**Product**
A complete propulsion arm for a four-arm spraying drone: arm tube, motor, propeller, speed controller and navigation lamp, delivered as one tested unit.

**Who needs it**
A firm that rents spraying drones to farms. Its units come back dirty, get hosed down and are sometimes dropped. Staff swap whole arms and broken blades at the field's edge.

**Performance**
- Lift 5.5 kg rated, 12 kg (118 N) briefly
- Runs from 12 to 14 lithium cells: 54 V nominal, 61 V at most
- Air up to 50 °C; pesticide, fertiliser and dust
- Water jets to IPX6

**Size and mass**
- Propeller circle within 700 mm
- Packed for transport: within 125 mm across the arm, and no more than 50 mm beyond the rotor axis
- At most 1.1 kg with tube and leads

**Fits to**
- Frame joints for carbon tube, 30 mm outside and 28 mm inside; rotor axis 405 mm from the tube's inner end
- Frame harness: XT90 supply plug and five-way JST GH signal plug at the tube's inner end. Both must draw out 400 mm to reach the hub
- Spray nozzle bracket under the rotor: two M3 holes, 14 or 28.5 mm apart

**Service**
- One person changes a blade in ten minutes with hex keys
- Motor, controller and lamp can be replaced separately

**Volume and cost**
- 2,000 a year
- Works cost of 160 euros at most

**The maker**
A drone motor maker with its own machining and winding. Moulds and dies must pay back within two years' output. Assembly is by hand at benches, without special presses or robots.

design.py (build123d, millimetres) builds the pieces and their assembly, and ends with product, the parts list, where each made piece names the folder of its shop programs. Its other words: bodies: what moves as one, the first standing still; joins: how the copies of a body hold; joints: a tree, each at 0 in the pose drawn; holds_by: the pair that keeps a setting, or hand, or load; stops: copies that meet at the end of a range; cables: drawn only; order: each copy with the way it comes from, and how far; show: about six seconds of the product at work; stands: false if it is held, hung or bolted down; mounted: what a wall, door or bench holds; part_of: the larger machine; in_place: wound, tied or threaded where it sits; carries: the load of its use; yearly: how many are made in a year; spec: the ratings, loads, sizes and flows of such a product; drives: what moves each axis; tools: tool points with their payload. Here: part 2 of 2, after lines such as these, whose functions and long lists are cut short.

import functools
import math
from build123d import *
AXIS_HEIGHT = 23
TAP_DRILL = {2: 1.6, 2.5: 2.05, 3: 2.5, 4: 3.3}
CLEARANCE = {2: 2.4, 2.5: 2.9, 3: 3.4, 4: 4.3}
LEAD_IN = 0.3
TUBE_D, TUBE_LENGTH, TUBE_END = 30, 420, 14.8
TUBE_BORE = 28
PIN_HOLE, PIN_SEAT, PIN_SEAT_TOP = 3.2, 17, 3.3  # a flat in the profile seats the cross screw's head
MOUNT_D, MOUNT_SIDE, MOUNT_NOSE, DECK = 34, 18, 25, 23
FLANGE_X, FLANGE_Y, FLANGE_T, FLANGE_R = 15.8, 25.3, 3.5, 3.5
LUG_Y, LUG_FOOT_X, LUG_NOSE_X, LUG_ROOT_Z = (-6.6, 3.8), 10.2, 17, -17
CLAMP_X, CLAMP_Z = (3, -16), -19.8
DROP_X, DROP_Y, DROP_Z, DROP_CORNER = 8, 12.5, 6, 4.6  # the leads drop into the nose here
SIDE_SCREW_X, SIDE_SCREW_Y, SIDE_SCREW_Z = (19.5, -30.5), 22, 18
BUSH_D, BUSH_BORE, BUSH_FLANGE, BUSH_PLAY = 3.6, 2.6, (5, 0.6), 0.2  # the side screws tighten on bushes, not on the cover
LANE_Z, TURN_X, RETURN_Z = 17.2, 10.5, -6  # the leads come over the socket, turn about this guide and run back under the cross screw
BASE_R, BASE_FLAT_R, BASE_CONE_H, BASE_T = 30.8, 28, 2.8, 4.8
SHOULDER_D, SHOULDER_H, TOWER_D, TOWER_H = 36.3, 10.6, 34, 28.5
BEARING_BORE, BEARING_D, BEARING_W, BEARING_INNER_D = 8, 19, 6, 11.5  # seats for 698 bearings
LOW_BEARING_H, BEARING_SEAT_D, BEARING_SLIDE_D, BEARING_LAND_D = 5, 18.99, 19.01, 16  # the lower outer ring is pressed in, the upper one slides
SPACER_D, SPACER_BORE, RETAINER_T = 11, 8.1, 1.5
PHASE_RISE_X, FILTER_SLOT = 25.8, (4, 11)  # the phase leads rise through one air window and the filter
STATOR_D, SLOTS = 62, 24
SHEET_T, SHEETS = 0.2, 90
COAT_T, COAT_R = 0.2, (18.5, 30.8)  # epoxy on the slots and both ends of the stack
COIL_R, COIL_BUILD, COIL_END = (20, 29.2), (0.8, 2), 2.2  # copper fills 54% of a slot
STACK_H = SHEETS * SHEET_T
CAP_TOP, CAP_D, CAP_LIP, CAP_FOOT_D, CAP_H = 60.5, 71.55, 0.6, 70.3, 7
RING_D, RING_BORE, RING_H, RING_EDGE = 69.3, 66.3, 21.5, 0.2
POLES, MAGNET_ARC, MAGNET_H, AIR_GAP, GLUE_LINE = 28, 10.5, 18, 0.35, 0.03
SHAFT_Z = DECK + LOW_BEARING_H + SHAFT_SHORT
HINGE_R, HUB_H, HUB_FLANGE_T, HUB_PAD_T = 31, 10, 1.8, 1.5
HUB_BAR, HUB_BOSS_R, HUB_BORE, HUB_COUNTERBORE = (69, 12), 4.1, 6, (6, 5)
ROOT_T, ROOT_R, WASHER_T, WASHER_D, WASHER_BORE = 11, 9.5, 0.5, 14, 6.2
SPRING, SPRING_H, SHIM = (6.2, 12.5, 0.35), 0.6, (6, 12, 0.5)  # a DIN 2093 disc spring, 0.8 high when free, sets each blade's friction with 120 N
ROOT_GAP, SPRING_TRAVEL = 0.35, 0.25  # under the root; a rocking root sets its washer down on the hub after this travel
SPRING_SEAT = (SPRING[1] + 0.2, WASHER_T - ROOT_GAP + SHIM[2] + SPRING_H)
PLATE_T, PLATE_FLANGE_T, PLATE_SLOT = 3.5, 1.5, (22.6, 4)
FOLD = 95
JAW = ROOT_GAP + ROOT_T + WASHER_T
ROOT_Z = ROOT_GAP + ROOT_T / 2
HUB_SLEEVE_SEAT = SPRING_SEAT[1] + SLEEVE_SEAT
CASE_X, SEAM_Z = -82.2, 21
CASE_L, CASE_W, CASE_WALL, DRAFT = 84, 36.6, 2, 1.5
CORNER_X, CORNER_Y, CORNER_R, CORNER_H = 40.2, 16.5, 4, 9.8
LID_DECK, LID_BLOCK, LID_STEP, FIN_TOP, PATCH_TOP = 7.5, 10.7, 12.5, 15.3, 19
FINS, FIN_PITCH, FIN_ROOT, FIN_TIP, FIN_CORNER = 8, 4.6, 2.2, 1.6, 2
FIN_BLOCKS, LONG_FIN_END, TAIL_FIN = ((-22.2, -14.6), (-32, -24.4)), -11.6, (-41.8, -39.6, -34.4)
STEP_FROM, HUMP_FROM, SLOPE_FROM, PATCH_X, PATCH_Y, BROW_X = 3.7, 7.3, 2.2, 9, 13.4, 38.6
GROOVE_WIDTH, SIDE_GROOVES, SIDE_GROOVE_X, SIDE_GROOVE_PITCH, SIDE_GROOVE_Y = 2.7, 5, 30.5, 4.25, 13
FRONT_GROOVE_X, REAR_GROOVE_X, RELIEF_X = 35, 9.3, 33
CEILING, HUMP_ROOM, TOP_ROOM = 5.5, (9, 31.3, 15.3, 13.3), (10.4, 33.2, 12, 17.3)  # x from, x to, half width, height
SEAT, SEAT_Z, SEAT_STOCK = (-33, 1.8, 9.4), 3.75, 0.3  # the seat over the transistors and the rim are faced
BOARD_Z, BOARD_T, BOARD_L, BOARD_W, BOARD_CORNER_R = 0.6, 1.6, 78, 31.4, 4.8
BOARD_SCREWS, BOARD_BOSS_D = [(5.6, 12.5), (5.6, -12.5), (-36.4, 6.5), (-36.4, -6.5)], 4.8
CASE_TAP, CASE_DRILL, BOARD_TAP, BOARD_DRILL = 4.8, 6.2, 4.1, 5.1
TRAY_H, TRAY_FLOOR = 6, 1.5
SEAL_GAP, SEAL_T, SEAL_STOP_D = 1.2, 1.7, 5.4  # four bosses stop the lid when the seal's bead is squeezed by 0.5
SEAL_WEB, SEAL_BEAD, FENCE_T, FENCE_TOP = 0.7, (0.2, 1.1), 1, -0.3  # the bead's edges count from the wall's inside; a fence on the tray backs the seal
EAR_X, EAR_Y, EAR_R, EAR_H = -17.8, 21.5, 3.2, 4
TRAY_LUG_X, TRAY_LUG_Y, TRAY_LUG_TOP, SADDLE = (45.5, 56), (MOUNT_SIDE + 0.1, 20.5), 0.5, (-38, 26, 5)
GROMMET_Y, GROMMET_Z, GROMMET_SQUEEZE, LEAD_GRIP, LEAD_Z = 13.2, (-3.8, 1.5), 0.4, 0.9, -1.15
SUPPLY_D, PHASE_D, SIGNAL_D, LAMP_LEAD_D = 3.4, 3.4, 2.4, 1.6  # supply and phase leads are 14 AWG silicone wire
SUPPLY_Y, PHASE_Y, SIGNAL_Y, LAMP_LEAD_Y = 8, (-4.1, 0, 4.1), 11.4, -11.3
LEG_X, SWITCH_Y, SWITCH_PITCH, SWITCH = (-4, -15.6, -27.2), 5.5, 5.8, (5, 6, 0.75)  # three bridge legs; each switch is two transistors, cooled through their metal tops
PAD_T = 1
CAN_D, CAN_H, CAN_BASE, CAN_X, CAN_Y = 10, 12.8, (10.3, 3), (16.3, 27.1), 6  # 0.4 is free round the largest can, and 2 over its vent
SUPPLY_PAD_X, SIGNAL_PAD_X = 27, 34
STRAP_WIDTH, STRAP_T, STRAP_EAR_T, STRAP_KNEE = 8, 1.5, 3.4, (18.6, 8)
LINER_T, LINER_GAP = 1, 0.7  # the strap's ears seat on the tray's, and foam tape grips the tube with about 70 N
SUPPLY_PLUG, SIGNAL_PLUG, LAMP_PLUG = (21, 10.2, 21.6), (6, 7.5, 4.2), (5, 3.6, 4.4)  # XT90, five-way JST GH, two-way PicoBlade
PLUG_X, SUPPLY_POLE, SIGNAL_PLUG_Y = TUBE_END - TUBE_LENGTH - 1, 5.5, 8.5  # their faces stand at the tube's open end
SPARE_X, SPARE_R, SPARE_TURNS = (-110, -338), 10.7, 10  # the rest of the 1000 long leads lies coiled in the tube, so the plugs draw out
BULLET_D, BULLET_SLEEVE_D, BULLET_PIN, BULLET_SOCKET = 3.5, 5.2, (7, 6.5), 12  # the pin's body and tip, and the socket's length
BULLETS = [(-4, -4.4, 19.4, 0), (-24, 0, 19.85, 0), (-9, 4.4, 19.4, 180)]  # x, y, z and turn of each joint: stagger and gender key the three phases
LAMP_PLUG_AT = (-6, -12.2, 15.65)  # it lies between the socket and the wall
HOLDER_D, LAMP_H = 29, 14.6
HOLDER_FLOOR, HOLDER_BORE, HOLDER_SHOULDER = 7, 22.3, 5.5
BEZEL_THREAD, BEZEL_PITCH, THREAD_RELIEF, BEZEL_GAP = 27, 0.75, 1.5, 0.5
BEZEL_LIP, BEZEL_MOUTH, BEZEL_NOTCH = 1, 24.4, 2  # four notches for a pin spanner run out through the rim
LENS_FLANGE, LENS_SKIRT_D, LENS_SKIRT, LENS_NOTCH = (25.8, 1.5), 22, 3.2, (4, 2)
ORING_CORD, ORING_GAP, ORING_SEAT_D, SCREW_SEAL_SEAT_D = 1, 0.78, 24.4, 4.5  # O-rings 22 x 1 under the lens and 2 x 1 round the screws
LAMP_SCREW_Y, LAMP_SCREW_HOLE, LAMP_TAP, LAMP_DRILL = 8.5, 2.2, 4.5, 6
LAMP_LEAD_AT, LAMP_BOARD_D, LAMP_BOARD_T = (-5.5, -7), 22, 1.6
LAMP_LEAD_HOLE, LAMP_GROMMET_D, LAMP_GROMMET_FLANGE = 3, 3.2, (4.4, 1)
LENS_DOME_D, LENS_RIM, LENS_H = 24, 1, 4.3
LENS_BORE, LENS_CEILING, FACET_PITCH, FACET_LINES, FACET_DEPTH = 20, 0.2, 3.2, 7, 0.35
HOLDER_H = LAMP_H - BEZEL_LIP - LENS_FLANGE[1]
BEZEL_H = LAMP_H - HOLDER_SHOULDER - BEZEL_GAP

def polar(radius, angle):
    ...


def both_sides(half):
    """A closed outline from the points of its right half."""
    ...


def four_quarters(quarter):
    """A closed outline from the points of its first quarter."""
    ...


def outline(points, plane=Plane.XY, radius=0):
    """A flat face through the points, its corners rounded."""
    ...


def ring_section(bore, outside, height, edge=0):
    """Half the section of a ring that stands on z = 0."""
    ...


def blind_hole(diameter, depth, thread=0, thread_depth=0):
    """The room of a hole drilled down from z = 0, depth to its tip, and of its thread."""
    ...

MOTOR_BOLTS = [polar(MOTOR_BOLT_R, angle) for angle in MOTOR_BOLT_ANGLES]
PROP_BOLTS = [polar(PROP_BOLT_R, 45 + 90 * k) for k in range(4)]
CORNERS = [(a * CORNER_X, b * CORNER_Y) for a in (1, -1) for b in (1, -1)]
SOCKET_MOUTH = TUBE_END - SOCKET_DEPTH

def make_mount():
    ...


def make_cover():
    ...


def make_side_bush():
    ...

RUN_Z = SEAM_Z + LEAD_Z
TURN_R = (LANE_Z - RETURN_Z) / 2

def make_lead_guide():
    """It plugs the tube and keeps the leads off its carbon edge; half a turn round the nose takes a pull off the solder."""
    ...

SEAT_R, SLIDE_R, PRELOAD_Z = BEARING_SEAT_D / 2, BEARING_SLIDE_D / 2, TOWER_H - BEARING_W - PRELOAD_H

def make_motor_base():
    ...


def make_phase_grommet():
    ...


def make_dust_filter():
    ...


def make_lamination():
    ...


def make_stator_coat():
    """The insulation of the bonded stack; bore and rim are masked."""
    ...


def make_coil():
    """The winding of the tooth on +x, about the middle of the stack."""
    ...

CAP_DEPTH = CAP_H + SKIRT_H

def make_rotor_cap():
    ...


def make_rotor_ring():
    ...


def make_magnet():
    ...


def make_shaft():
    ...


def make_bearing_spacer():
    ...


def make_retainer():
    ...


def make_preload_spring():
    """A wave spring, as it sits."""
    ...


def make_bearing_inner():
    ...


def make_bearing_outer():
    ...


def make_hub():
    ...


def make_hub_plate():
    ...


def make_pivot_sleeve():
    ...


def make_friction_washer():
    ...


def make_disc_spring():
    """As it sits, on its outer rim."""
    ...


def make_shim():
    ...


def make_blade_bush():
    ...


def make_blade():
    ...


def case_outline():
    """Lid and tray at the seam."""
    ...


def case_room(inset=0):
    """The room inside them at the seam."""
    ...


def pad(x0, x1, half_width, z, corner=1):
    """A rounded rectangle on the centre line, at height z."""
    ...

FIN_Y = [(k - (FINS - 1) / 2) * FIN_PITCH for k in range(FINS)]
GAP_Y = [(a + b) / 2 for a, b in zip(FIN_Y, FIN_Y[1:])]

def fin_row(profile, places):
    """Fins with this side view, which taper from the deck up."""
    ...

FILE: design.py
@functools.cache
def lid_outside():
    nose, half, lean = CASE_L / 2 - 0.3, CASE_W / 2 - 0.3, 0.3
    with BuildPart() as hump:
        extrude(pad(HUMP_FROM, nose, half, LID_DECK), PATCH_TOP - LID_DECK, taper=DRAFT)
        extrude(outline(both_sides([(half + 1, LID_DECK), (half + 1, FIN_TOP - 0.6), (PATCH_Y, PATCH_TOP)]), Plane.YZ), CASE_L, both=True, mode=Mode.INTERSECT)
        with BuildSketch(Plane.XZ) as side:
            add(outline([(0, LID_DECK), (nose + 1.3, LID_DECK), (BROW_X, PATCH_TOP), (PATCH_X, PATCH_TOP), (SLOPE_FROM, FIN_TOP), (0, FIN_TOP)]))
            fillet(side.vertices().group_by(Axis.Y)[-1].sort_by(Axis.X)[-1], 3)
        extrude(amount=CASE_W, both=True, mode=Mode.INTERSECT)
        # grooves round the patch
        with BuildSketch(Plane.XY.offset(FIN_TOP)):
            with Locations(*((SIDE_GROOVE_X - k * SIDE_GROOVE_PITCH, s * (SIDE_GROOVE_Y + 5)) for k in range(SIDE_GROOVES) for s in (1, -1))):
                SlotOverall(10, GROOVE_WIDTH, rotation=90)
            with Locations(*((REAR_GROOVE_X - 5, y) for y in GAP_Y[1:-1])):
                SlotOverall(10, GROOVE_WIDTH)
        extrude(amount=5, taper=-2 * DRAFT, mode=Mode.SUBTRACT)
        with BuildSketch(Plane.XY.offset(LID_BLOCK)):
            with Locations(*((FRONT_GROOVE_X + 5, y) for y in GAP_Y[1:-1])):
                SlotOverall(10, GROOVE_WIDTH - 0.2)
            with Locations(*((RELIEF_X + 6, s * (FIN_Y[-2] + FIN_ROOT / 2 + 6)) for s in (1, -1))):
                RectangleRounded(12, 12, 2.5)
        extrude(amount=9, taper=-DRAFT, mode=Mode.SUBTRACT)
    with BuildPart() as lid:
        extrude(case_outline(), LID_DECK, taper=DRAFT)
        with BuildSketch(Plane.XY.offset(LID_DECK)):
            with Locations(*CORNERS[:2]):
                Circle(CORNER_R - 0.25)
        extrude(amount=CORNER_H - LID_DECK, taper=DRAFT)
        add(hump.part)
        extrude(pad(STEP_FROM, HUMP_FROM + 3, half - 0.1, LID_DECK), LID_STEP - LID_DECK, taper=DRAFT)
        extrude(pad(TAIL_FIN[0] + 0.5, TAIL_FIN[2] - 0.4, FIN_Y[-1] + 0.5, LID_DECK, 2.5), LID_BLOCK - LID_DECK, taper=2 * DRAFT)
        add(fin_row([(LONG_FIN_END, LID_DECK), (PATCH_X, LID_DECK), (PATCH_X, PATCH_TOP), (SLOPE_FROM, FIN_TOP), (LONG_FIN_END + lean, FIN_TOP)], FIN_Y[1:-1]))
        add(fin_row([(LONG_FIN_END, LID_DECK), (PATCH_X, LID_DECK), (PATCH_X + 2, FIN_TOP), (LONG_FIN_END + lean, FIN_TOP)], (FIN_Y[0], FIN_Y[-1])))
        for a, b in FIN_BLOCKS:
            add(fin_row([(a, LID_DECK), (b, LID_DECK), (b - lean, FIN_TOP), (a + lean, FIN_TOP)], FIN_Y))
        add(fin_row([(TAIL_FIN[0], LID_DECK), (TAIL_FIN[2], LID_DECK), (TAIL_FIN[2] - lean, FIN_TOP), (TAIL_FIN[1], FIN_TOP)], FIN_Y[1:-1]))
    return lid.part


def lid_room(stock=0):
    """The hollow of the lid; the seat over the transistors is cast with stock."""
    with BuildPart() as room:
        extrude(case_room(), CEILING, taper=2 * DRAFT)
        fillet(room.edges().group_by(Axis.Z)[-1], 0.6)
        for x0, x1, half, top in (HUMP_ROOM, TOP_ROOM):
            with BuildPart() as hump:
                extrude(pad(x0, x1, half, CEILING, 1.5), top - CEILING, taper=DRAFT)
                fillet(hump.edges().group_by(Axis.Z)[-1], 0.6)
        extrude(pad(*SEAT, SEAT_Z - stock), CEILING - SEAT_Z + 1, taper=-2 * DRAFT, mode=Mode.SUBTRACT)
        with BuildSketch(Plane.XY.offset(BOARD_Z + BOARD_T)):
            with Locations(*BOARD_SCREWS):
                Circle(BOARD_BOSS_D / 2)
        extrude(amount=CEILING - BOARD_Z - BOARD_T, taper=-2 * DRAFT, mode=Mode.SUBTRACT)
        extrude(pad(CASE_L / 2 - 4, CASE_L / 2 + 1, GROMMET_Y, 0, 0.3), GROMMET_Z[1], taper=DRAFT)
    return room.part


def make_controller_lid():
    with BuildPart() as lid:
        add(lid_outside())
        add(lid_room(), mode=Mode.SUBTRACT)
        with Locations(*CORNERS):
            add(blind_hole(TAP_DRILL[2.5], CASE_DRILL, 2.5, CASE_TAP), rotation=(180, 0, 0), mode=Mode.SUBTRACT)
        with Locations(*((x, y, BOARD_Z + BOARD_T) for x, y in BOARD_SCREWS)):
            add(blind_hole(TAP_DRILL[2], BOARD_DRILL, 2, BOARD_TAP), rotation=(180, 0, 0), mode=Mode.SUBTRACT)
    return lid.part


EARS = [(EAR_X, EAR_Y), (EAR_X, -EAR_Y)]


@functools.cache
def tray_casting():
    floor = Plane.XY.offset(-TRAY_H)
    with BuildPart() as tray:
        extrude(floor * case_outline(), TRAY_H - SEAL_GAP, taper=DRAFT)
        # ears for the strap
        with BuildSketch(floor):
            with Locations((EAR_X, 0)):
                SlotCenterToCenter(2 * EAR_Y, 2 * EAR_R, rotation=90)
                add(outline(four_quarters([(EAR_R - 0.3, EAR_Y + 1.2), (EAR_R + 3, CASE_W / 2 - 0.5)])))
        extrude(amount=EAR_H, taper=DRAFT)
        # lugs that lie beside the mount's walls
        for start, top in ((CORNER_X, -SEAL_GAP), (TRAY_LUG_X[0], TRAY_LUG_TOP)):
            with BuildSketch(floor):
                with Locations(*(((start + TRAY_LUG_X[1]) / 2, s * sum(TRAY_LUG_Y) / 2) for s in (1, -1))):
                    RectangleRounded(TRAY_LUG_X[1] - start, TRAY_LUG_Y[1] - TRAY_LUG_Y[0] - 0.1, 0.6)
            extrude(amount=TRAY_H + top, taper=1)
        with BuildSketch(Plane.XY.offset(-SEAL_GAP)):
            with Locations(*CORNERS):
                Circle(SEAL_STOP_D / 2)
        extrude(amount=SEAL_GAP, taper=DRAFT)
        extrude(Plane.XY.offset(-SEAL_GAP) * case_room(0.02), SEAL_GAP + FENCE_TOP, taper=DRAFT)
        extrude(Plane.XY.offset(FENCE_TOP) * case_room(FENCE_T), TRAY_FLOOR - TRAY_H - FENCE_TOP, taper=2 * DRAFT, mode=Mode.SUBTRACT)
        fillet(tray.edges().filter_by_position(Axis.Z, TRAY_FLOOR - TRAY_H - 0.01, TRAY_FLOOR - TRAY_H + 0.01), 0.7)
        # cored screw holes
        with BuildSketch(floor):
            with Locations(*CORNERS, *EARS):
                Circle(CLEARANCE[2.5] / 2)
        extrude(amount=TRAY_H, taper=-DRAFT, mode=Mode.SUBTRACT)
        extrude(pad(CASE_L / 2 - 8, CASE_L / 2 + 1, GROMMET_Y, FENCE_TOP, 0.3), GROMMET_Z[0] - FENCE_TOP, taper=DRAFT, mode=Mode.SUBTRACT)
        # saddle on the tube
        extrude(pad(*SADDLE, -TRAY_H), -0.7, taper=10)
        with Locations(Plane.YZ), Locations((0, -SEAM_Z)):
            Cylinder(TUBE_D / 2 + 0.01, 2 * CASE_L, mode=Mode.SUBTRACT)
    return tray.part


def make_controller_tray():
    with BuildPart() as tray:
        add(tray_casting())
        with Locations(Plane.XZ), Locations((SIDE_SCREW_X[1] - CASE_X, SIDE_SCREW_Z - SEAM_Z)):
            Hole(BUSH_D / 2 + BUSH_PLAY, CASE_W)
    return tray.part


LEAD_HOLES = [(y, LEAD_GRIP * d) for y, d in ((SUPPLY_Y, SUPPLY_D), (-SUPPLY_Y, SUPPLY_D), *((y, PHASE_D) for y in PHASE_Y), (SIGNAL_Y, SIGNAL_D), (LAMP_LEAD_Y, LAMP_LEAD_D))]


def make_case_seal():
    """Gasket and grommet in one, at its free size; its holes are a tenth under the leads."""
    with BuildPart() as seal:
        with BuildSketch(Plane.XY.offset(-SEAL_GAP / 2)):
            add(case_outline())
            add(case_room(), mode=Mode.SUBTRACT)
            with Locations(*CORNERS):
                Circle(SEAL_STOP_D / 2 + 0.05, mode=Mode.SUBTRACT)
        extrude(amount=SEAL_WEB / 2, both=True)
        with BuildSketch(Plane.XY.offset(-SEAL_GAP / 2)):
            add(case_room(-SEAL_BEAD[1]))
            add(case_room(-SEAL_BEAD[0]), mode=Mode.SUBTRACT)
        extrude(amount=SEAL_T / 2, both=True)
        extrude(pad(CASE_L / 2 - CASE_WALL - 0.5, CASE_L / 2 + 0.5, GROMMET_Y + GROMMET_SQUEEZE / 2, GROMMET_Z[0] - GROMMET_SQUEEZE, 0.3), GROMMET_Z[1] - GROMMET_Z[0] + 2 * GROMMET_SQUEEZE)
        with BuildSketch(Plane.YZ.offset(CASE_L / 2)):
            for y, diameter in LEAD_HOLES:
                with Locations((y, LEAD_Z)):
                    Circle(diameter / 2)
        extrude(amount=4, both=True, mode=Mode.SUBTRACT)
    return seal.part


def make_controller_board():
    with BuildPart() as board:
        with BuildSketch():
            Rectangle(BOARD_L, BOARD_W)
            with Locations(*CORNERS):
                Circle(BOARD_CORNER_R, mode=Mode.SUBTRACT)
            with Locations(*BOARD_SCREWS):
                Circle(2.2 / 2, mode=Mode.SUBTRACT)
        extrude(amount=BOARD_T)
    return board.part


SWITCHES = [(x + way * SWITCH_PITCH / 2, side * SWITCH_Y) for x in LEG_X for side in (1, -1) for way in (-1, 1)]


def make_transistor():
    with BuildPart() as package:
        Box(*SWITCH, align=(Align.CENTER, Align.CENTER, Align.MIN))
    return package.part


CANS = [(x, side * CAN_Y) for x in CAN_X for side in (1, -1)]


def make_capacitor():
    """A can in its vibration-proof base, whose terminals and anchors are soldered flat to the board."""
    side, height = CAN_BASE
    with BuildPart() as can:
        Cylinder(CAN_D / 2, CAN_H, align=(Align.CENTER, Align.CENTER, Align.MIN))
        fillet(can.edges().sort_by(Axis.Z)[-1], 0.6)
        with BuildSketch():
            RectangleRounded(side, side, 0.8)
        extrude(amount=height)
    return can.part


def make_thermal_pad():
    with BuildPart() as sheet:
        extrude(pad(SEAT[0] + 0.4, SEAT[1] - 0.4, SEAT[2] - 0.4, 0), PAD_T)
    return sheet.part


STRAP_TOP, STRAP_R = SEAM_Z - TRAY_H, TUBE_D / 2 + LINER_GAP
STRAP_REACH = EAR_Y + STRAP_WIDTH / 2 - 0.5


def strap_section():
    """The strap across the tube."""
    inner, outer, under = STRAP_R, STRAP_R + STRAP_T, STRAP_TOP - STRAP_EAR_T
    with BuildSketch() as section:
        Circle(outer)
        split(bisect_by=Plane.XZ)
        add(outline(both_sides([(outer, 0), STRAP_KNEE, (STRAP_KNEE[0], under), (STRAP_REACH, under), (STRAP_REACH, STRAP_TOP)])))
        fillet([v for v in section.vertices() if abs(v.Y - under) < 0.01 and abs(v.X) < EAR_Y], 1.6)
        Circle(inner, mode=Mode.SUBTRACT)
        add(outline(both_sides([(inner, 0), (inner + 0.8, STRAP_TOP)])), mode=Mode.SUBTRACT)
    return section.sketch


def make_strap():
    with BuildPart() as strap:
        extrude(Plane.YZ * strap_section(), STRAP_WIDTH / 2, both=True)
        with BuildSketch():
            SlotOverall(2 * STRAP_REACH, STRAP_WIDTH, rotation=90)
        extrude(amount=TUBE_D, both=True, mode=Mode.INTERSECT)
        with Locations((0, EAR_Y, STRAP_TOP), (0, -EAR_Y, STRAP_TOP)):
            Hole(2.5 / 2, STRAP_EAR_T + 1)
    return strap.part


def make_strap_liner():
    """At its free thickness."""
    with BuildPart() as liner:
        with BuildSketch(Plane.YZ):
            Circle(STRAP_R)
            Circle(STRAP_R - LINER_T, mode=Mode.SUBTRACT)
            split(bisect_by=Plane.XZ)
        extrude(amount=STRAP_WIDTH / 2, both=True)
    return liner.part


RELIEF_D = BEZEL_THREAD - 1.1
HOLDER_OUTSIDE = [(HOLDER_D / 2 - 0.5, 0), (HOLDER_D / 2, 0.5), (HOLDER_D / 2, HOLDER_SHOULDER), (RELIEF_D / 2, HOLDER_SHOULDER), (RELIEF_D / 2, HOLDER_SHOULDER + THREAD_RELIEF),
                  (BEZEL_THREAD / 2, HOLDER_SHOULDER + THREAD_RELIEF), (BEZEL_THREAD / 2, HOLDER_H - 0.5), (BEZEL_THREAD / 2 - 0.5, HOLDER_H)]
HOLDER_INSIDE = [(ORING_SEAT_D / 2, HOLDER_H), (ORING_SEAT_D / 2, HOLDER_H - ORING_GAP), (HOLDER_BORE / 2, HOLDER_H - ORING_GAP), (HOLDER_BORE / 2, HOLDER_FLOOR)]
LAMP_SCREWS = [(0, LAMP_SCREW_Y), (0, -LAMP_SCREW_Y)]


def make_lamp_holder():
    with BuildPart() as holder:
        revolve(outline([(0, 0), *HOLDER_OUTSIDE, *HOLDER_INSIDE, (0, HOLDER_FLOOR)], Plane.XZ))
        with Locations(Plane.XY.rotated((180, 0, 0))), Locations(*LAMP_SCREWS):
            CounterBoreHole(LAMP_SCREW_HOLE / 2, SCREW_SEAL_SEAT_D / 2, ORING_GAP, HOLDER_FLOOR)
        with Locations(LAMP_LEAD_AT):
            Hole(LAMP_LEAD_HOLE / 2, HOLDER_FLOOR)
    return holder.part


BEZEL_OUTSIDE = [(HOLDER_D / 2 - 0.2, -BEZEL_H), (HOLDER_D / 2, 0.2 - BEZEL_H), (HOLDER_D / 2, -LEAD_IN), (HOLDER_D / 2 - LEAD_IN, 0)]
BEZEL_INSIDE = [(BEZEL_MOUTH / 2, 0), (BEZEL_MOUTH / 2, -BEZEL_LIP), (BEZEL_THREAD / 2, -BEZEL_LIP), (BEZEL_THREAD / 2, -BEZEL_H)]


def make_bezel():
    """It screws on the holder and seats the lens on the holder's rim."""
    with BuildPart() as bezel:
        revolve(outline(BEZEL_OUTSIDE + BEZEL_INSIDE, Plane.XZ))
        with BuildSketch():
            for angle in (45, 135):
                Rectangle(HOLDER_D + 1, BEZEL_NOTCH, rotation=angle)
        extrude(amount=-BEZEL_LIP, mode=Mode.SUBTRACT)
    return bezel.part


def make_lamp_grommet():
    with BuildPart() as grommet:
        revolve(outline(ring_section(LAMP_LEAD_D, LAMP_GROMMET_D, HOLDER_FLOOR - 2), Plane.XZ))
        revolve(outline(ring_section(LAMP_LEAD_D, LAMP_GROMMET_FLANGE[0], -LAMP_GROMMET_FLANGE[1]), Plane.XZ))
    return grommet.part


def make_lamp_board():
    with BuildPart() as board:
        with BuildSketch():
            Circle(LAMP_BOARD_D / 2)
            with Locations(*LAMP_SCREWS):
                Circle(2.2 / 2, mode=Mode.SUBTRACT)
        extrude(amount=LAMP_BOARD_T)
    return board.part


def make_lens():
    skirt, dome, bore, rise = LENS_SKIRT_D / 2, LENS_DOME_D / 2, LENS_BORE / 2, LENS_H - LENS_RIM
    sphere, flange, seat = (dome**2 + rise**2) / (2 * rise), LENS_FLANGE[0] / 2, HOLDER_H - LAMP_H
    with BuildPart() as lens:
        with BuildSketch(Plane.XZ):
            with BuildLine():
                Polyline((0, LENS_H), (0, LENS_CEILING), (bore - 1, LENS_CEILING), (bore - 0.15, LENS_CEILING - 0.8), (bore, seat - LENS_SKIRT), (skirt - 0.1, seat - LENS_SKIRT),
                         (skirt, seat), (flange, seat), (flange - 0.05, -BEZEL_LIP), (dome + 0.1, -BEZEL_LIP), (dome, LENS_RIM))
                TangentArc((0, LENS_H), (dome, LENS_RIM), tangent=(1, 0))
            make_face()
        revolve()
        # crossed grooves part the dome into facets
        for turn, depth in ((0, FACET_DEPTH), (90, FACET_DEPTH - 0.05)):
            frame = Plane.XY.offset(LENS_H - sphere).rotated((0, 0, turn))
            for k in range(FACET_LINES):
                x = (k - (FACET_LINES - 1) / 2) * FACET_PITCH
                radius = math.sqrt(sphere**2 - x**2)
                groove = outline([(x, radius - depth), (x + 1, radius - depth + 1.2), (x - 1, radius - depth + 1.2)], frame)
                revolve(groove, Axis(frame.origin, frame.x_dir), 180, mode=Mode.SUBTRACT)
        # two notches sit over the screw heads and keep the facets upright
        width, depth = LENS_NOTCH
        extrude(outline(both_sides([(width / 2 + 0.1, seat - LENS_SKIRT), (width / 2, seat - LENS_SKIRT + depth)]), Plane.XZ), LENS_DOME_D, both=True, mode=Mode.SUBTRACT)
    return lens.part


def make_o_ring(bore):
    with BuildPart() as ring:
        Torus((bore + ORING_CORD) / 2, ORING_CORD / 2)
    return ring.part


def make_tube():
    with BuildPart() as tube:
        with BuildSketch(Plane.YZ):
            Circle(TUBE_D / 2)
            Circle(TUBE_BORE / 2, mode=Mode.SUBTRACT)
        extrude(amount=-TUBE_LENGTH)
        with Locations(Plane.XZ), Locations((-TUBE_END, 0)):
            Hole(PIN_HOLE / 2, TUBE_D)
    return tube.part


def make_supply_plug():
    with BuildPart() as plug:
        Box(*SUPPLY_PLUG, align=(Align.MIN, Align.CENTER, Align.CENTER))
        chamfer(plug.edges().filter_by(Axis.X).group_by(Axis.Z)[-1], 3)
        with Locations(Plane.YZ), Locations((0, SUPPLY_POLE), (0, -SUPPLY_POLE)):
            Hole(4.5 / 2, 9)
    return plug.part


def make_signal_plug():
    with BuildPart() as plug:
        Box(*SIGNAL_PLUG, align=(Align.MIN, Align.CENTER, Align.CENTER))
        with Locations((SIGNAL_PLUG[0] / 2, 0, SIGNAL_PLUG[2] / 2)):
            Box(4, 3, 1.6)
    return plug.part


def make_phase_pin():
    """A bullet in its sleeve; the tip points to -x."""
    body, tip = BULLET_PIN
    r = BULLET_D / 2
    with BuildPart() as pin:
        revolve(outline([(-tip, 0), (-tip, r - 0.6), (1 - tip, r), (0, r), (0, BULLET_SLEEVE_D / 2), (body, BULLET_SLEEVE_D / 2), (body, 0)]), Axis.X)
    return pin.part


def make_phase_socket():
    depth, r = BULLET_PIN[1] + 0.5, BULLET_D / 2
    with BuildPart() as socket:
        revolve(outline([(-BULLET_SOCKET, 0), (-BULLET_SOCKET, BULLET_SLEEVE_D / 2), (0, BULLET_SLEEVE_D / 2), (0, r), (-depth, r), (-depth, 0)]), Axis.X)
    return socket.part


def plug_nose():
    """The lamp plug's nose; its two chamfers key it."""
    length, width, height = LAMP_PLUG
    with BuildPart() as nose:
        Box(length - 2, width - 1.2, height - 1.2, align=(Align.MIN, Align.CENTER, Align.CENTER))
        chamfer(nose.edges().filter_by(Axis.X).group_by(Axis.Y)[-1], 0.6)
    return nose.part


def make_lamp_plug():
    with BuildPart() as plug:
        Box(*LAMP_PLUG, align=(Align.MAX, Align.CENTER, Align.CENTER))
        add(plug_nose())
    return plug.part


def make_lamp_socket():
    with BuildPart() as socket:
        Box(*LAMP_PLUG, align=(Align.MIN, Align.CENTER, Align.CENTER))
        add(plug_nose(), mode=Mode.SUBTRACT)
    return socket.part


def make_cap_screw(d, length):
    """ISO 4762."""
    head, key = {2: (3.8, 1.5), 2.5: (4.5, 2), 3: (5.5, 2.5)}[d]
    with BuildPart() as screw:
        revolve(outline([(0, -length), (0.38 * d, -length), (d / 2, 0.12 * d - length), (d / 2, 0), (head / 2, 0), (head / 2, 0.9 * d), (head / 2 - 0.08 * d, d), (0, d)], Plane.XZ))
        with BuildSketch(Plane.XY.offset(d)):
            RegularPolygon(key / 2, 6, major_radius=False)
        extrude(amount=-0.55 * d, mode=Mode.SUBTRACT)
    return screw.part


def make_button_screw(length):
    """ISO 7380, M4."""
    with BuildPart() as screw:
        with BuildSketch(Plane.XZ):
            with BuildLine():
                Polyline((1.55, 2.2), (0, 2.2), (0, -length), (1.55, -length), (2, 0.48 - length), (2, 0), (3.8, 0), (3.8, 0.33))
                RadiusArc((1.55, 2.2), (3.8, 0.33), 4.2)
            make_face()
        revolve()
        with BuildSketch(Plane.XY.offset(2.2)):
            RegularPolygon(2.5 / 2, 6, major_radius=False)
        extrude(amount=-1.3, mode=Mode.SUBTRACT)
    return screw.part


if __name__ == "__main__":
    module = Pos(0, 0, AXIS_HEIGHT)
    base = module * Pos(0, 0, DECK)
    cap = module * Pos(0, 0, CAP_TOP) * Rot(0, 0, 90)
    case = module * Pos(CASE_X, 0, SEAM_Z)
    board_top = case * Pos(0, 0, BOARD_Z + BOARD_T)
    lamp = module * Pos(MOUNT_NOSE, 0, 0) * Rot(0, 90, 0)
    hinges = [cap * Rot(0, 0, angle) * Pos(HINGE_R, 0, HUB_H) for angle in (180, 0)]
    bearings = [base * Pos(0, 0, z) for z in (LOW_BEARING_H, TOWER_H - BEARING_W)]
    bullets = [module * Pos(x, y, z) * Rot(0, 0, turn) for x, y, z, turn in BULLETS]
    upward, from_side = Rot(180, 0, 0), {1: Rot(-90, 0, 0), -1: Rot(90, 0, 0)}

    lamination, coil, magnet, inner, outer = make_lamination(), make_coil(), make_magnet(), make_bearing_inner(), make_bearing_outer()
    blade, sleeve, washer, transistor, capacitor = make_blade(), make_pivot_sleeve(), make_friction_washer(), make_transistor(), make_capacitor()
    side_bush, blade_bush, disc_spring, shim, screw_seal = make_side_bush(), make_blade_bush(), make_disc_spring(), make_shim(), make_o_ring(2)
    phase_pin, phase_socket = make_phase_pin(), make_phase_socket()
    motor_screw, hub_screw, clamp_screw, pivot_screw = make_cap_screw(3, 8), make_cap_screw(3, 10), make_cap_screw(3, 12), make_button_screw(25)
    side_screw, case_screw, strap_screw, board_screw, lamp_screw = make_cap_screw(2.5, 8), make_cap_screw(2.5, 10), make_cap_screw(2.5, 10), make_cap_screw(2, 5), make_cap_screw(2, 12)

    assembly = Compound(children=[
        module * make_mount(),  # Mount-1
        module * Pos(TUBE_END, 0, 0) * make_tube(),  # Tube-1
        module * make_lead_guide(),  # Lead guide-1
        module * Pos(0, PIN_SEAT, 0) * from_side[1] * make_cap_screw(3, 35),  # Cross screw-1
        *[module * Pos(x, LUG_Y[1], CLAMP_Z) * from_side[1] * clamp_screw for x in CLAMP_X],  # Clamp screw
        module * make_cover(),  # Cover-1
        *[module * Pos(x, s * MOUNT_SIDE, SIDE_SCREW_Z) * from_side[s] * side_bush for s in (-1, 1) for x in SIDE_SCREW_X],  # Side bush
        *[module * Pos(x, s * SIDE_SCREW_Y, SIDE_SCREW_Z) * from_side[s] * side_screw for s in (-1, 1) for x in SIDE_SCREW_X],  # Side screw
        base * make_motor_base(),  # Motor base-1
        *[base * Pos(x, y, -FLANGE_T) * upward * motor_screw for x, y in MOTOR_BOLTS],  # Motor screw
        base * make_phase_grommet(),  # Phase grommet-1

        base * Pos(0, 0, BASE_T) * make_dust_filter(),  # Dust filter-1
        *[base * Pos(0, 0, SHOULDER_H + k * SHEET_T) * lamination for k in range(SHEETS)],  # Lamination
        base * Pos(0, 0, SHOULDER_H + STACK_H / 2) * make_stator_coat(),  # Stator coat-1
        *[base * Pos(0, 0, SHOULDER_H + STACK_H / 2) * Rot(0, 0, k * 360 / SLOTS) * coil for k in range(SLOTS)],  # Coil
        *[place * outer for place in bearings],  # Bearing outer ring
        *[place * inner for place in bearings],  # Bearing inner ring
        base * Pos(0, 0, PRELOAD_Z) * make_preload_spring(),  # Preload spring-1
        base * Pos(0, 0, LOW_BEARING_H + BEARING_W) * make_bearing_spacer(),  # Bearing spacer-1
        base * Pos(0, 0, LOW_BEARING_H - RETAINER_T) * make_retainer(),  # Retainer-1
        base * Pos(0, 0, LOW_BEARING_H - RETAINER_T) * upward * make_button_screw(8),  # Retainer screw-1
        module * Pos(0, 0, SHAFT_Z) * make_shaft(),  # Shaft-1
        cap * make_rotor_cap(),  # Rotor cap-1
        cap * Pos(0, 0, -CAP_H - RING_H) * make_rotor_ring(),  # Rotor ring-1
        *[cap * Pos(0, 0, -CAP_DEPTH - MAGNET_H) * Rot(0, 0, k * 360 / POLES - MAGNET_ARC / 2) * magnet for k in range(POLES)],  # Magnet
        cap * make_hub(),  # Hub-1
        *[cap * Pos(x, y, HUB_H - HUB_COUNTERBORE[1]) * hub_screw for x, y in PROP_BOLTS],  # Hub screw
        *[place * Pos(0, 0, -HUB_SLEEVE_SEAT) * sleeve for place in hinges],  # Pivot sleeve
        *[place * Pos(0, 0, -SPRING_SEAT[1]) * disc_spring for place in hinges],  # Disc spring
        *[place * Pos(0, 0, SPRING_H - SPRING_SEAT[1]) * shim for place in hinges],  # Shim
        *[place * Pos(0, 0, z) * washer for z in (ROOT_GAP - WASHER_T, JAW - WASHER_T) for place in hinges],  # Friction washer
        *[place * Pos(0, 0, ROOT_Z) * blade for place in hinges],  # Blade
        *[place * Pos(0, 0, ROOT_GAP) * blade_bush for place in hinges],  # Blade bush
        cap * Pos(0, 0, HUB_H + JAW) * make_hub_plate(),  # Hub plate-1
        *[place * Pos(0, 0, JAW + PLATE_T) * pivot_screw for place in hinges],  # Pivot screw
        case * make_controller_lid(),  # Controller lid-1
        case * make_controller_tray(),  # Controller tray-1
        case * make_case_seal(),  # Case seal-1
        *[case * Pos(x, y, -TRAY_H) * upward * case_screw for x, y in CORNERS],  # Case screw
        case * Pos(0, 0, BOARD_Z) * make_controller_board(),  # Controller board-1
        *[board_top * Pos(x, y, 0) * transistor for x, y in SWITCHES],  # Transistor
        *[board_top * Pos(x, y, 0) * capacitor for x, y in CANS],  # Capacitor
        case * Pos(0, 0, SEAT_Z - PAD_T) * make_thermal_pad(),  # Thermal pad-1
        *[case * Pos(x, y, BOARD_Z) * upward * board_screw for x, y in BOARD_SCREWS],  # Board screw
        module * Pos(CASE_X + EAR_X, 0, 0) * make_strap(),  # Strap-1
        module * Pos(CASE_X + EAR_X, 0, 0) * make_strap_liner(),  # Strap liner-1
        *[case * Pos(x, y, EAR_H - TRAY_H) * strap_screw for x, y in EARS],  # Strap screw
        lamp * make_lamp_holder(),  # Lamp holder-1
        *[lamp * Pos(x, y, ORING_GAP / 2) * screw_seal for x, y in LAMP_SCREWS],  # Screw seal
        lamp * Pos(*LAMP_LEAD_AT, 0) * make_lamp_grommet(),  # Lamp grommet-1
        lamp * Pos(0, 0, HOLDER_FLOOR) * make_lamp_board(),  # Lamp board-1
        *[lamp * Pos(x, y, HOLDER_FLOOR + LAMP_BOARD_T) * lamp_screw for x, y in LAMP_SCREWS],  # Lamp screw
        lamp * Pos(0, 0, HOLDER_H - ORING_GAP / 2) * make_o_ring(LENS_SKIRT_D),  # Lens seal-1
        lamp * Pos(0, 0, LAMP_H) * make_lens(),  # Lens-1
        lamp * Pos(0, 0, LAMP_H) * make_bezel(),  # Bezel-1
        module * Pos(PLUG_X, 0, 0) * make_supply_plug(),  # Supply plug-1
        module * Pos(PLUG_X, SIGNAL_PLUG_Y, 0) * from_side[1] * make_signal_plug(),  # Signal plug-1
        *[place * phase_socket for place in bullets],  # Phase socket
        *[place * phase_pin for place in bullets],  # Phase pin
        module * Pos(LAMP_PLUG_AT) * make_lamp_plug(),  # Lamp plug-1
        module * Pos(LAMP_PLUG_AT) * make_lamp_socket(),  # Lamp socket-1
    ])


def copies(name, count):
    return [f"{name}-{k}" for k in range(1, count + 1)]


def put(names, way=None, travel=40):
    names = [names] if isinstance(names, str) else names
    return {"put": names, "from": way, "travel": travel} if way else {"put": names}


def lead(diameter, finish, *points):
    """A lead on the arm, through points (x, y, z, direction) of the module."""
    return {"d": diameter, "finish": finish, "through": [["arm", [x, y, z + AXIS_HEIGHT], way] for x, y, z, way in points]}


UP, DOWN, OUTWARD, INWARD, NEAR, FAR = [0, 0, 1], [0, 0, -1], [1, 0, 0], [-1, 0, 0], [0, -1, 0], [0, 1, 0]
CASE_EXIT_X, LANE_X, PHASE_RUN_Z, LAMP_LOOP = -38, -14, 20.2, (-27, 17, 5.1)  # the leads' way over the socket; x, z and radius of the lamp lead's slack


def from_board(x, y, diameter):
    """From a pad under the controller's board, out through the grommet."""
    return [(CASE_X + x, y, SEAM_Z + BOARD_Z - diameter / 2, OUTWARD), (CASE_X + CASE_L / 2 - 3, y, RUN_Z, OUTWARD), (CASE_EXIT_X, y, RUN_Z, OUTWARD)]


def into_tube(lane_y, y):
    """Along the socket, round the turn in the nose while closing in to y, and back through the guide."""
    inward, bend = y - lane_y, TURN_R * math.sqrt(0.5)
    return [(LANE_X - 12, lane_y * 1.05, (RUN_Z + LANE_Z) / 2, [1, 0, -0.2]), (LANE_X, lane_y, LANE_Z, OUTWARD), (DROP_X - 3, lane_y, LANE_Z, OUTWARD),
            (TURN_X, lane_y + 0.15 * inward, LANE_Z, [1, 0.05 * inward, 0]), (TURN_X + bend, lane_y + 0.65 * inward, LANE_Z - TURN_R + bend, [1, 0.08 * inward, -1]),
            (TURN_X + TURN_R, lane_y + 0.95 * inward, LANE_Z - TURN_R, [0, 0.015 * inward, -1]), (TURN_X, y, RETURN_Z, INWARD), (SOCKET_MOUTH, y, RETURN_Z, INWARD)]


def spare_coil(angle):
    """The lead's spare length in the tube, from this angle about its axis: the twist rises and falls smoothly."""
    points, length = [], SPARE_X[1] - SPARE_X[0]
    for k in range(4 * SPARE_TURNS + 1):
        share = math.acos(1 - k / (2 * SPARE_TURNS)) / math.pi
        twist = math.pi**2 * SPARE_TURNS * math.sin(math.pi * share)
        y, z = polar(SPARE_R, angle + 90 * k)
        points.append((SPARE_X[0] + share * length, y, z, [-1, z * twist / length, -y * twist / length]))
    return points


def phase_leads(pad_x, pad_y, x, y, z, turn):
    """The controller's lead and the motor's, each up to its half of the bullet."""
    behind, ahead = (BULLET_PIN[0], BULLET_SOCKET) if turn else (BULLET_SOCKET, BULLET_PIN[0])
    radius, close = 3 * PHASE_D, y * (FILTER_SLOT[1] - FILTER_SLOT[0]) / 2 / BULLETS[-1][1]
    return [lead(PHASE_D, "black rubber", *from_board(pad_x, pad_y, PHASE_D), (x - behind, y, z, OUTWARD)),
            lead(PHASE_D, "black rubber", (x + ahead, y, z, OUTWARD), (PHASE_RISE_X - radius, close, PHASE_RUN_Z, OUTWARD), (PHASE_RISE_X, close, PHASE_RUN_Z + radius, UP),
                 (PHASE_RISE_X, close, DECK + SHOULDER_H - COAT_T - COIL_END, UP))]


def lamp_leads():
    """The controller's lead, whose loop lets the plug come out at the nose, and the lamp's own."""
    (x, y, z), (loop_x, loop_z, r), hole_y, hole_z = LAMP_PLUG_AT, LAMP_LOOP, LAMP_LEAD_AT[1], -LAMP_LEAD_AT[0]
    turn = [(0, r, -1.9, OUTWARD), (r, 0, -1.9, DOWN), (0, -r, -1.9, INWARD), (-r, 0, -1, [0, 0.15, 1]), (0, r, -0.1, OUTWARD)]
    loop = [(loop_x + dx, LAMP_LEAD_Y + dy, loop_z + dz, way) for dx, dz, dy, way in turn]
    back = MOUNT_NOSE - LAMP_GROMMET_FLANGE[1]
    return [lead(LAMP_LEAD_D, "white plastic", *from_board(SIGNAL_PAD_X, LAMP_LEAD_Y, LAMP_LEAD_D), *loop, (x - LAMP_PLUG[0], y, z, OUTWARD)),
            lead(LAMP_LEAD_D, "white plastic", (x + LAMP_PLUG[0], y, z, OUTWARD), (DROP_X - 1, y, z, OUTWARD), (TUBE_END + 1, y + 2, (z + hole_z) / 2 + 1, [1, 0.8, -2]), (back, hole_y, hole_z, OUTWARD),
                 (MOUNT_NOSE + HOLDER_FLOOR, hole_y, hole_z, OUTWARD))]


BLACK = "black anodised"
BLADE_Z = AXIS_HEIGHT + CAP_TOP + HUB_H + ROOT_Z
SEATED_SHEETS = int((TOWER_H - 0.5 - SHOULDER_H) / SHEET_T)
BEARING = "ball bearing S698-2RS, 8 x 19 x 6, stainless, sealed both sides"
BULLET, LAMP_CONNECTOR = "gold bullet connector 3.5, 70 A, in sealing sleeves", "PicoBlade wire-to-wire connector, two ways, 1 A"
BEARING_STEPS = [[f"Bearing outer ring-{k}", f"Bearing inner ring-{k}"] for k in (1, 2)]

product = {
    "name": "Drone arm propulsion module",
    "yearly": 2000,
    "part_of": "spraying multirotor",
    "stands": False,
    "mounted": ["Tube-1"],
    "pieces": {
        "Mount": {"folder": "mount", "material": "aluminium 6061-T6", "finish": BLACK},
        "Cover": {"folder": "cover", "material": "silicone", "finish": "#f2f2f2 plastic"},
        "Side bush": {"folder": "side_bush", "material": "stainless steel 303", "finish": "stainless steel"},
        "Lead guide": {"folder": "lead_guide", "material": "silicone", "finish": "black rubber"},
        "Motor base": {"folder": "motor_base", "material": "aluminium 6061-T6", "finish": BLACK},
        "Phase grommet": {"folder": "phase_grommet", "material": "silicone", "finish": "black rubber"},
        "Dust filter": {"folder": "dust_filter", "material": "foam", "finish": "black foam"},  # open silicone foam, which bears the windings' heat
        "Lamination": {"folder": "lamination", "material": "electrical steel M270-35A", "finish": "steel"},
        "Bearing spacer": {"folder": "bearing_spacer", "material": "stainless steel 303", "finish": "stainless steel"},
        "Retainer": {"folder": "retainer", "material": "stainless steel 304", "finish": "stainless steel"},
        "Shaft": {"folder": "shaft", "material": "stainless steel 420", "finish": "stainless steel"},
        "Rotor cap": {"folder": "rotor_cap", "material": "aluminium 6061-T6", "finish": BLACK},
        "Rotor ring": {"folder": "rotor_ring", "material": "mild steel S235", "finish": "chrome"},
        "Hub": {"folder": "hub", "material": "aluminium 7075-T6", "finish": BLACK},
        "Hub plate": {"folder": "hub_plate", "material": "aluminium 7075-T6", "finish": BLACK},
        "Pivot sleeve": {"folder": "pivot_sleeve", "material": "stainless steel 420", "finish": "stainless steel"},
        "Friction washer": {"folder": "friction_washer", "material": "acetal (POM)", "finish": "black plastic"},
        "Blade bush": {"folder": "blade_bush", "material": "brass C360", "finish": "brass"},
        "Blade": {"folder": "blade", "material": "PA6-GF30", "finish": "#3a3a3c plastic"},
        "Controller lid": {"folder": "controller_lid", "material": "aluminium A380", "finish": "#202022 paint"},
        "Controller tray": {"folder": "controller_tray", "material": "aluminium A380", "finish": "#202022 paint"},
        "Case seal": {"folder": "case_seal", "material": "silicone", "finish": "black rubber"},
        "Controller board": {"folder": "controller_board", "material": "FR4", "finish": "green plastic"},
        "Thermal pad": {"folder": "thermal_pad", "material": "silicone", "finish": "#7fa6c8 plastic"},  # a gap filler of 5 W/m K
        "Strap": {"folder": "strap", "material": "aluminium 6061-T6", "finish": BLACK},
        "Lamp holder": {"folder": "lamp_holder", "material": "aluminium 6061-T6", "finish": BLACK,
                        "threads": [{"male": True, "d": BEZEL_THREAD, "pitch": BEZEL_PITCH, "from": [0, 0, HOLDER_H], "to": [0, 0, HOLDER_SHOULDER + THREAD_RELIEF]}]},
        "Bezel": {"folder": "bezel", "material": "aluminium 6061-T6", "finish": BLACK,
                  "threads": [{"male": False, "d": BEZEL_THREAD, "pitch": BEZEL_PITCH, "from": [0, 0, -BEZEL_H], "to": [0, 0, -BEZEL_LIP - THREAD_RELIEF]}]},
        "Lamp board": {"folder": "lamp_board", "material": "FR4", "finish": "white plastic"},
        "Lens": {"folder": "lens", "material": "PC", "finish": "clear"},
        "Tube": {"bought": "roll-wrapped carbon tube 30 x 28 x 420, cross drilled", "material": "carbon fibre", "finish": "#1b1b1d plastic", "grams": 59},
        "Stator coat": {"bought": "insulating epoxy resin, class H, dipped 0.2 thick", "material": "epoxy resin", "finish": "#2f5d3a plastic", "grams": 4},
        "Coil": {"bought": "enamelled copper wire 2 x 0.63, class 180, 12 turns", "material": "copper", "finish": "copper", "grams": 3.3},
        "Magnet": {"bought": "neodymium arc magnet N45SH 18 x 6 x 1.8, nickel plated", "material": "neodymium", "finish": "nickel", "grams": 1.4},
        "Bearing outer ring": {"bought": BEARING, "material": "stainless steel", "finish": "stainless steel", "grams": 5.2},
        "Bearing inner ring": {"bought": BEARING, "material": "stainless steel", "finish": "stainless steel", "grams": 2},
        "Preload spring": {"bought": "wave spring for a 19 bearing, 18.8 x 15.4 x 0.25, 2.3 free, 30 N at 1.2", "material": "stainless spring steel 301", "finish": "stainless steel", "grams": 0.2},
        "Transistor": {"bought": "MOSFET BSC040N10NS5SC 100 V 140 A, 4 mOhm, cooled on both sides", "material": "epoxy", "finish": "black plastic", "grams": 0.1},
        "Capacitor": {"bought": "hybrid polymer capacitor 82 uF 80 V, 15 mOhm, 4 A ripple, 10 x 12.5, vibration-proof base", "material": "aluminium", "finish": "aluminium", "grams": 1.6},
        "Supply plug": {"bought": "XT90 plug 90 A", "material": "PA6", "finish": "yellow plastic", "grams": 8},
        "Phase socket": {"bought": BULLET, "material": "brass", "finish": "black plastic", "grams": 0.8},
        "Phase pin": {"bought": BULLET, "material": "brass", "finish": "black plastic", "grams": 0.8},
        "Lamp plug": {"bought": LAMP_CONNECTOR, "material": "PA6", "finish": "white plastic", "grams": 0.1},
        "Lamp socket": {"bought": LAMP_CONNECTOR, "material": "PA6", "finish": "white plastic", "grams": 0.1},
        "Signal plug": {"bought": "JST GH plug, five ways", "material": "PA6", "finish": "white plastic", "grams": 0.3},
        "Disc spring": {"bought": "disc spring DIN 2093 C 12.5, 0.8 free, 120 N at 0.6", "material": "stainless spring steel 301", "finish": "stainless steel", "grams": 0.25},
        "Shim": {"bought": "shim ring DIN 988 6 x 12 x 0.5", "material": "stainless steel", "finish": "stainless steel", "grams": 0.3},
        "Strap liner": {"bought": "firm polyurethane foam tape 8 x 1, self-adhesive", "material": "foam", "finish": "black foam", "grams": 0.2},
        "Lens seal": {"bought": "ORING 22x1"},
        "Screw seal": {"bought": "ORING 2x1"},
        "Lamp grommet": {"bought": "silicone grommet for a 1.6 lead in a 3 hole", "material": "silicone", "finish": "black rubber", "grams": 0.1},
        # Torques in N m: M2 0.2, M2.5 0.5, M3 1.1, M4 1.5; cross screw and clamp screws 0.4, for the tube's sake. All have thread locker, which no join names
        "Cross screw": {"bought": "ISO4762 M3x35", "finish": "blackened steel"},
        "Clamp screw": {"bought": "ISO4762 M3x12", "finish": "stainless steel"},
        "Side screw": {"bought": "ISO4762 M2.5x8", "finish": "stainless steel"},
        "Motor screw": {"bought": "ISO4762 M3x8", "finish": "stainless steel"},
        "Retainer screw": {"bought": "ISO7380 M4x8", "finish": "stainless steel"},
        "Hub screw": {"bought": "ISO4762 M3x10", "finish": "blackened steel"},
        "Pivot screw": {"bought": "ISO7380 M4x25", "finish": "stainless steel"},
        "Case screw": {"bought": "ISO4762 M2.5x10", "finish": "stainless steel"},
        "Strap screw": {"bought": "ISO4762 M2.5x10", "finish": "stainless steel"},
        "Board screw": {"bought": "ISO4762 M2x5", "finish": "stainless steel"},
        "Lamp screw": {"bought": "ISO4762 M2x12", "finish": "stainless steel"},
    },
    "bodies": {
        "arm": ["Tube-1", "Mount-1"],
        # the friction washers are free on their sleeves, and count with the hub
        "rotor": ["Shaft-1", "Rotor cap-1", "Rotor ring-1", *copies("Magnet", POLES), *copies("Bearing inner ring", 2), "Bearing spacer-1", "Retainer-1", "Retainer screw-1",
                  "Hub-1", *copies("Hub screw", 4), *copies("Pivot sleeve", 2), *copies("Disc spring", 2), *copies("Shim", 2), *copies("Friction washer", 4), "Hub plate-1", *copies("Pivot screw", 2)],
        "near blade": ["Blade-1", "Blade bush-1"],
        "far blade": ["Blade-2", "Blade bush-2"],
    },
    "joins": [
        ["Tube-1", "Mount-1", "clamp"],
        ["Tube-1", "Strap liner-1", "clamp"],  # between the strap and the tray's saddle
        ["Strap liner-1", "Strap-1", "glue"],
        *[[f"Lamination-{k}", f"Lamination-{k + 1}", "glue"] for k in range(1, SHEETS)],
        *[[name, "Motor base-1", "glue"] for name in copies("Lamination", SEATED_SHEETS)],
        *[["Stator coat-1", f"Lamination-{k}", "glue"] for k in (1, SHEETS)],
        *[[name, "Stator coat-1", "tie"] for name in copies("Coil", SLOTS)],
        ["Bearing outer ring-1", "Motor base-1", "press"],  # with retaining compound, which holds it when the tower is hot
        *[[f"Blade-{k}", f"Blade bush-{k}", "overmould"] for k in (1, 2)],
        ["Shaft-1", "Rotor cap-1", "press"],
        ["Rotor ring-1", "Rotor cap-1", "press"],
        *[[name, "Rotor cap-1", "glue"] for name in copies("Magnet", POLES)],
        ["Thermal pad-1", "Controller lid-1", "glue"],
        ["Lamp grommet-1", "Lamp holder-1", "press"],
        ["Phase grommet-1", "Motor base-1", "press"],
        ["Lead guide-1", "Tube-1", "press"],
        *[[name, "Rotor ring-1", "glue"] for name in copies("Magnet", POLES)],
        *[[name, "Controller board-1", "solder"] for name in copies("Transistor", len(SWITCHES)) + copies("Capacitor", len(CANS))],
    ],
    "joints": [
        {"name": "rotor", "type": "hinge", "on": "arm", "moves": "rotor", "at": [0, 0, AXIS_HEIGHT + CAP_TOP], "axis": UP},
        {"name": "near fold", "type": "hinge", "on": "rotor", "moves": "near blade", "at": [0, -HINGE_R, BLADE_Z], "axis": UP, "range": [-FOLD, FOLD], "holds_by": ["Friction washer-3", "Blade-1"]},
        {"name": "far fold", "type": "hinge", "on": "rotor", "moves": "far blade", "at": [0, HINGE_R, BLADE_Z], "axis": UP, "range": [-FOLD, FOLD], "holds_by": ["Friction washer-4", "Blade-2"]},
    ],
    "stops": [{"joint": joint, "at": end, "between": [name, "Hub plate-1"]} for joint, name in (("near fold", "Blade-1"), ("far fold", "Blade-2")) for end in (-FOLD, FOLD)],
    "drives": [{"joint": "rotor", "by": [f"Lamination-{SHEETS // 2}", "Magnet-1"], "rated": 1.9, "peak": 3.8, "speed": 5495 * 6, "brake": False}],
    "tools": [{"on": "Hub-1", "at": [0, 0, BLADE_Z], "payload_kg": 5.5}],  # the payload is the rated thrust, which pulls upward
    "carries": [{"on": ["Hub-1"], "newtons": 118, "way": UP}],
    # Its ripple, 16 A in hover, goes to four hybrid cans (3.1 A each) and twenty ceramic capacitors at the legs.
    # An arm has no fuse: the shunt limits the current, the thermistor the heat, and a diode clips surges.
    # 12 V, 1 A: step-down converter on the controller board; feeds the gate drivers, and through a resistor and a fuse the lamp, by its two-core lead and plug.
    # 3.3 V, 0.1 A: regulator from 12 V; feeds the microcontroller with its crystal, the CAN transceiver and the current amplifier.
    # Motor: three bridge legs, three 14 AWG leads with bullet connectors; 26 A rms in hover, 51 A at full throttle. No encoder or brake: the angle is worked out from current and phase voltages.
    # Sensors: shunt with a two-way amplifier, three phase dividers, supply divider and NTC thermistor, all on the controller board.
    # Commands: throttle pulse, ground, CAN high, CAN low and speed signal on the five-core lead. Without a command the bridge is off; the battery plug is the stop.
    "cables": [
        *[lead(SUPPLY_D, finish, *from_board(SUPPLY_PAD_X, s * SUPPLY_Y, SUPPLY_D), *into_tube(s * (SUPPLY_Y + 0.2), s * 1.85), *spare_coil(angle), (PLUG_X + SUPPLY_PLUG[0], 0, -s * SUPPLY_POLE, INWARD))
          for s, angle, finish in ((1, 270, "red rubber"), (-1, 150, "black rubber"))],
        lead(SIGNAL_D, "grey plastic", *from_board(SIGNAL_PAD_X, SIGNAL_Y, SIGNAL_D), *into_tube(SIGNAL_Y, 5), *spare_coil(30), (PLUG_X + SIGNAL_PLUG[0], SIGNAL_PLUG_Y, 0, INWARD)),
        *[half for x, y, bullet in zip(LEG_X, PHASE_Y, BULLETS) for half in phase_leads(x, y, *bullet)],
        *lamp_leads(),
    ],
    # Motor, controller and lamp are each finished and tested with their own leads and plugs. The controller's leads are laid in the open channel and nose and slipped into their guide,
    # the motor is plugged in while it is tipped forward, and the lamp in front of the cover; rotor and propeller are balanced. No step names this
    "order": [
        {"group": "rotor bell", "steps": [put("Rotor cap-1"), put("Shaft-1", UP), put("Rotor ring-1", DOWN), put(copies("Magnet", POLES), DOWN)]},
        {"group": "stator", "steps": [put("Lamination-1"), *[put(name, UP) for name in copies("Lamination", SHEETS)[1:]], {"put": ["Stator coat-1"], "in_place": "poured"},
                                      *[{"put": copies("Coil", SLOTS)[k::2], "in_place": "wound"} for k in (0, 1)]]},
        {"group": "motor", "steps": [
            put("Motor base-1"), put("Phase grommet-1", UP), put("Dust filter-1", UP), put("@stator", UP), put(BEARING_STEPS[0], DOWN), put("Bearing spacer-1", UP), put("Preload spring-1", UP),
            put(BEARING_STEPS[1], UP), put("@rotor bell", UP, 50), put("Retainer-1", DOWN), put("Retainer screw-1", DOWN)]},
        {"group": "power board", "steps": [put("Controller board-1"), put(copies("Transistor", len(SWITCHES)), UP), put(copies("Capacitor", len(CANS)), UP)]},
        {"group": "controller", "steps": [
            put("Controller lid-1"), put("Thermal pad-1", DOWN), put("@power board", DOWN), put(copies("Board screw", 4), DOWN), put("Case seal-1", DOWN), put("Controller tray-1", DOWN),
            put(copies("Case screw", 4), DOWN)]},
        {"group": "lamp body", "steps": [put("Lamp holder-1"), put("Lamp grommet-1", INWARD), put(copies("Screw seal", 2), INWARD), put("Lamp board-1", OUTWARD)]},
        {"group": "lined strap", "steps": [put("Strap-1"), put("Strap liner-1", UP)]},
        *[{"group": f"blade {k}", "steps": [put(f"Blade bush-{k}"), put(f"Blade-{k}", UP)]} for k in (1, 2)],
        *[{"group": f"phase {k}", "steps": [put(f"Phase socket-{k}"), put(f"Phase pin-{k}", INWARD if turn else OUTWARD)]} for k, (*_, turn) in enumerate(BULLETS, 1)],
        {"group": "lamp connector", "steps": [put("Lamp plug-1"), put("Lamp socket-1", OUTWARD)]},
        put("Mount-1"), put("@controller", UP), put("Lead guide-1", INWARD, 160), put("Tube-1", INWARD, 160), put(["Supply plug-1", "Signal plug-1"], INWARD),
        put("Cross screw-1", FAR, 60), put("@lined strap", DOWN), put(copies("Strap screw", 2), UP),
        *[put(f"@phase {k}", UP) for k in (1, 2, 3)], put("@motor", UP), put(copies("Motor screw", 4), DOWN, 60), put("Cover-1", DOWN, 60),
        put(["Side bush-1", "Side bush-2"], NEAR), put(["Side screw-1", "Side screw-2"], NEAR), put(["Side bush-3", "Side bush-4"], FAR), put(["Side screw-3", "Side screw-4"], FAR),
        put(copies("Clamp screw", 2), FAR), {"put": ["@lamp connector"], "path": [[0, 1.5, 3], [27, 0, 0], [0, 2, -11.2], [40, 0, 0]]},
        put("@lamp body", OUTWARD), put(copies("Lamp screw", 2), OUTWARD), put("Lens seal-1", OUTWARD), put("Lens-1", OUTWARD), put("Bezel-1", OUTWARD),
        put("Hub-1", UP), put(copies("Hub screw", 4), UP), put(copies("Pivot sleeve", 2), UP), put(copies("Disc spring", 2), UP), put(copies("Shim", 2), UP),
        put(["Friction washer-1", "Friction washer-2"], UP), put("@blade 1", UP), put("@blade 2", UP), put(["Friction washer-3", "Friction washer-4"], UP), put("Hub plate-1", UP),
        put(copies("Pivot screw", 2), UP),
    ],
    "show": [
        {"move": {"near fold": -90, "far fold": 90}, "seconds": 1.2},
        {"move": {"near fold": 0, "far fold": 0}, "seconds": 1.2},
        {"light": True, "seconds": 0.5},
        {"move": {"rotor": 1800}, "seconds": 3.5, "steady": True},
    ],
    "spec": {
        "grams": 980,  # with leads
        "volts": 54,
        "ip": 6,  # IPX6: controller and lamp are sealed; the motor is open and drains
        "loads": [{"on": "Blade-1", "newtons": 1890, "way": NEAR}, {"on": "Blade-2", "newtons": 1890, "way": FAR}],  # each blade's pull at full speed; the two balance
    },
}
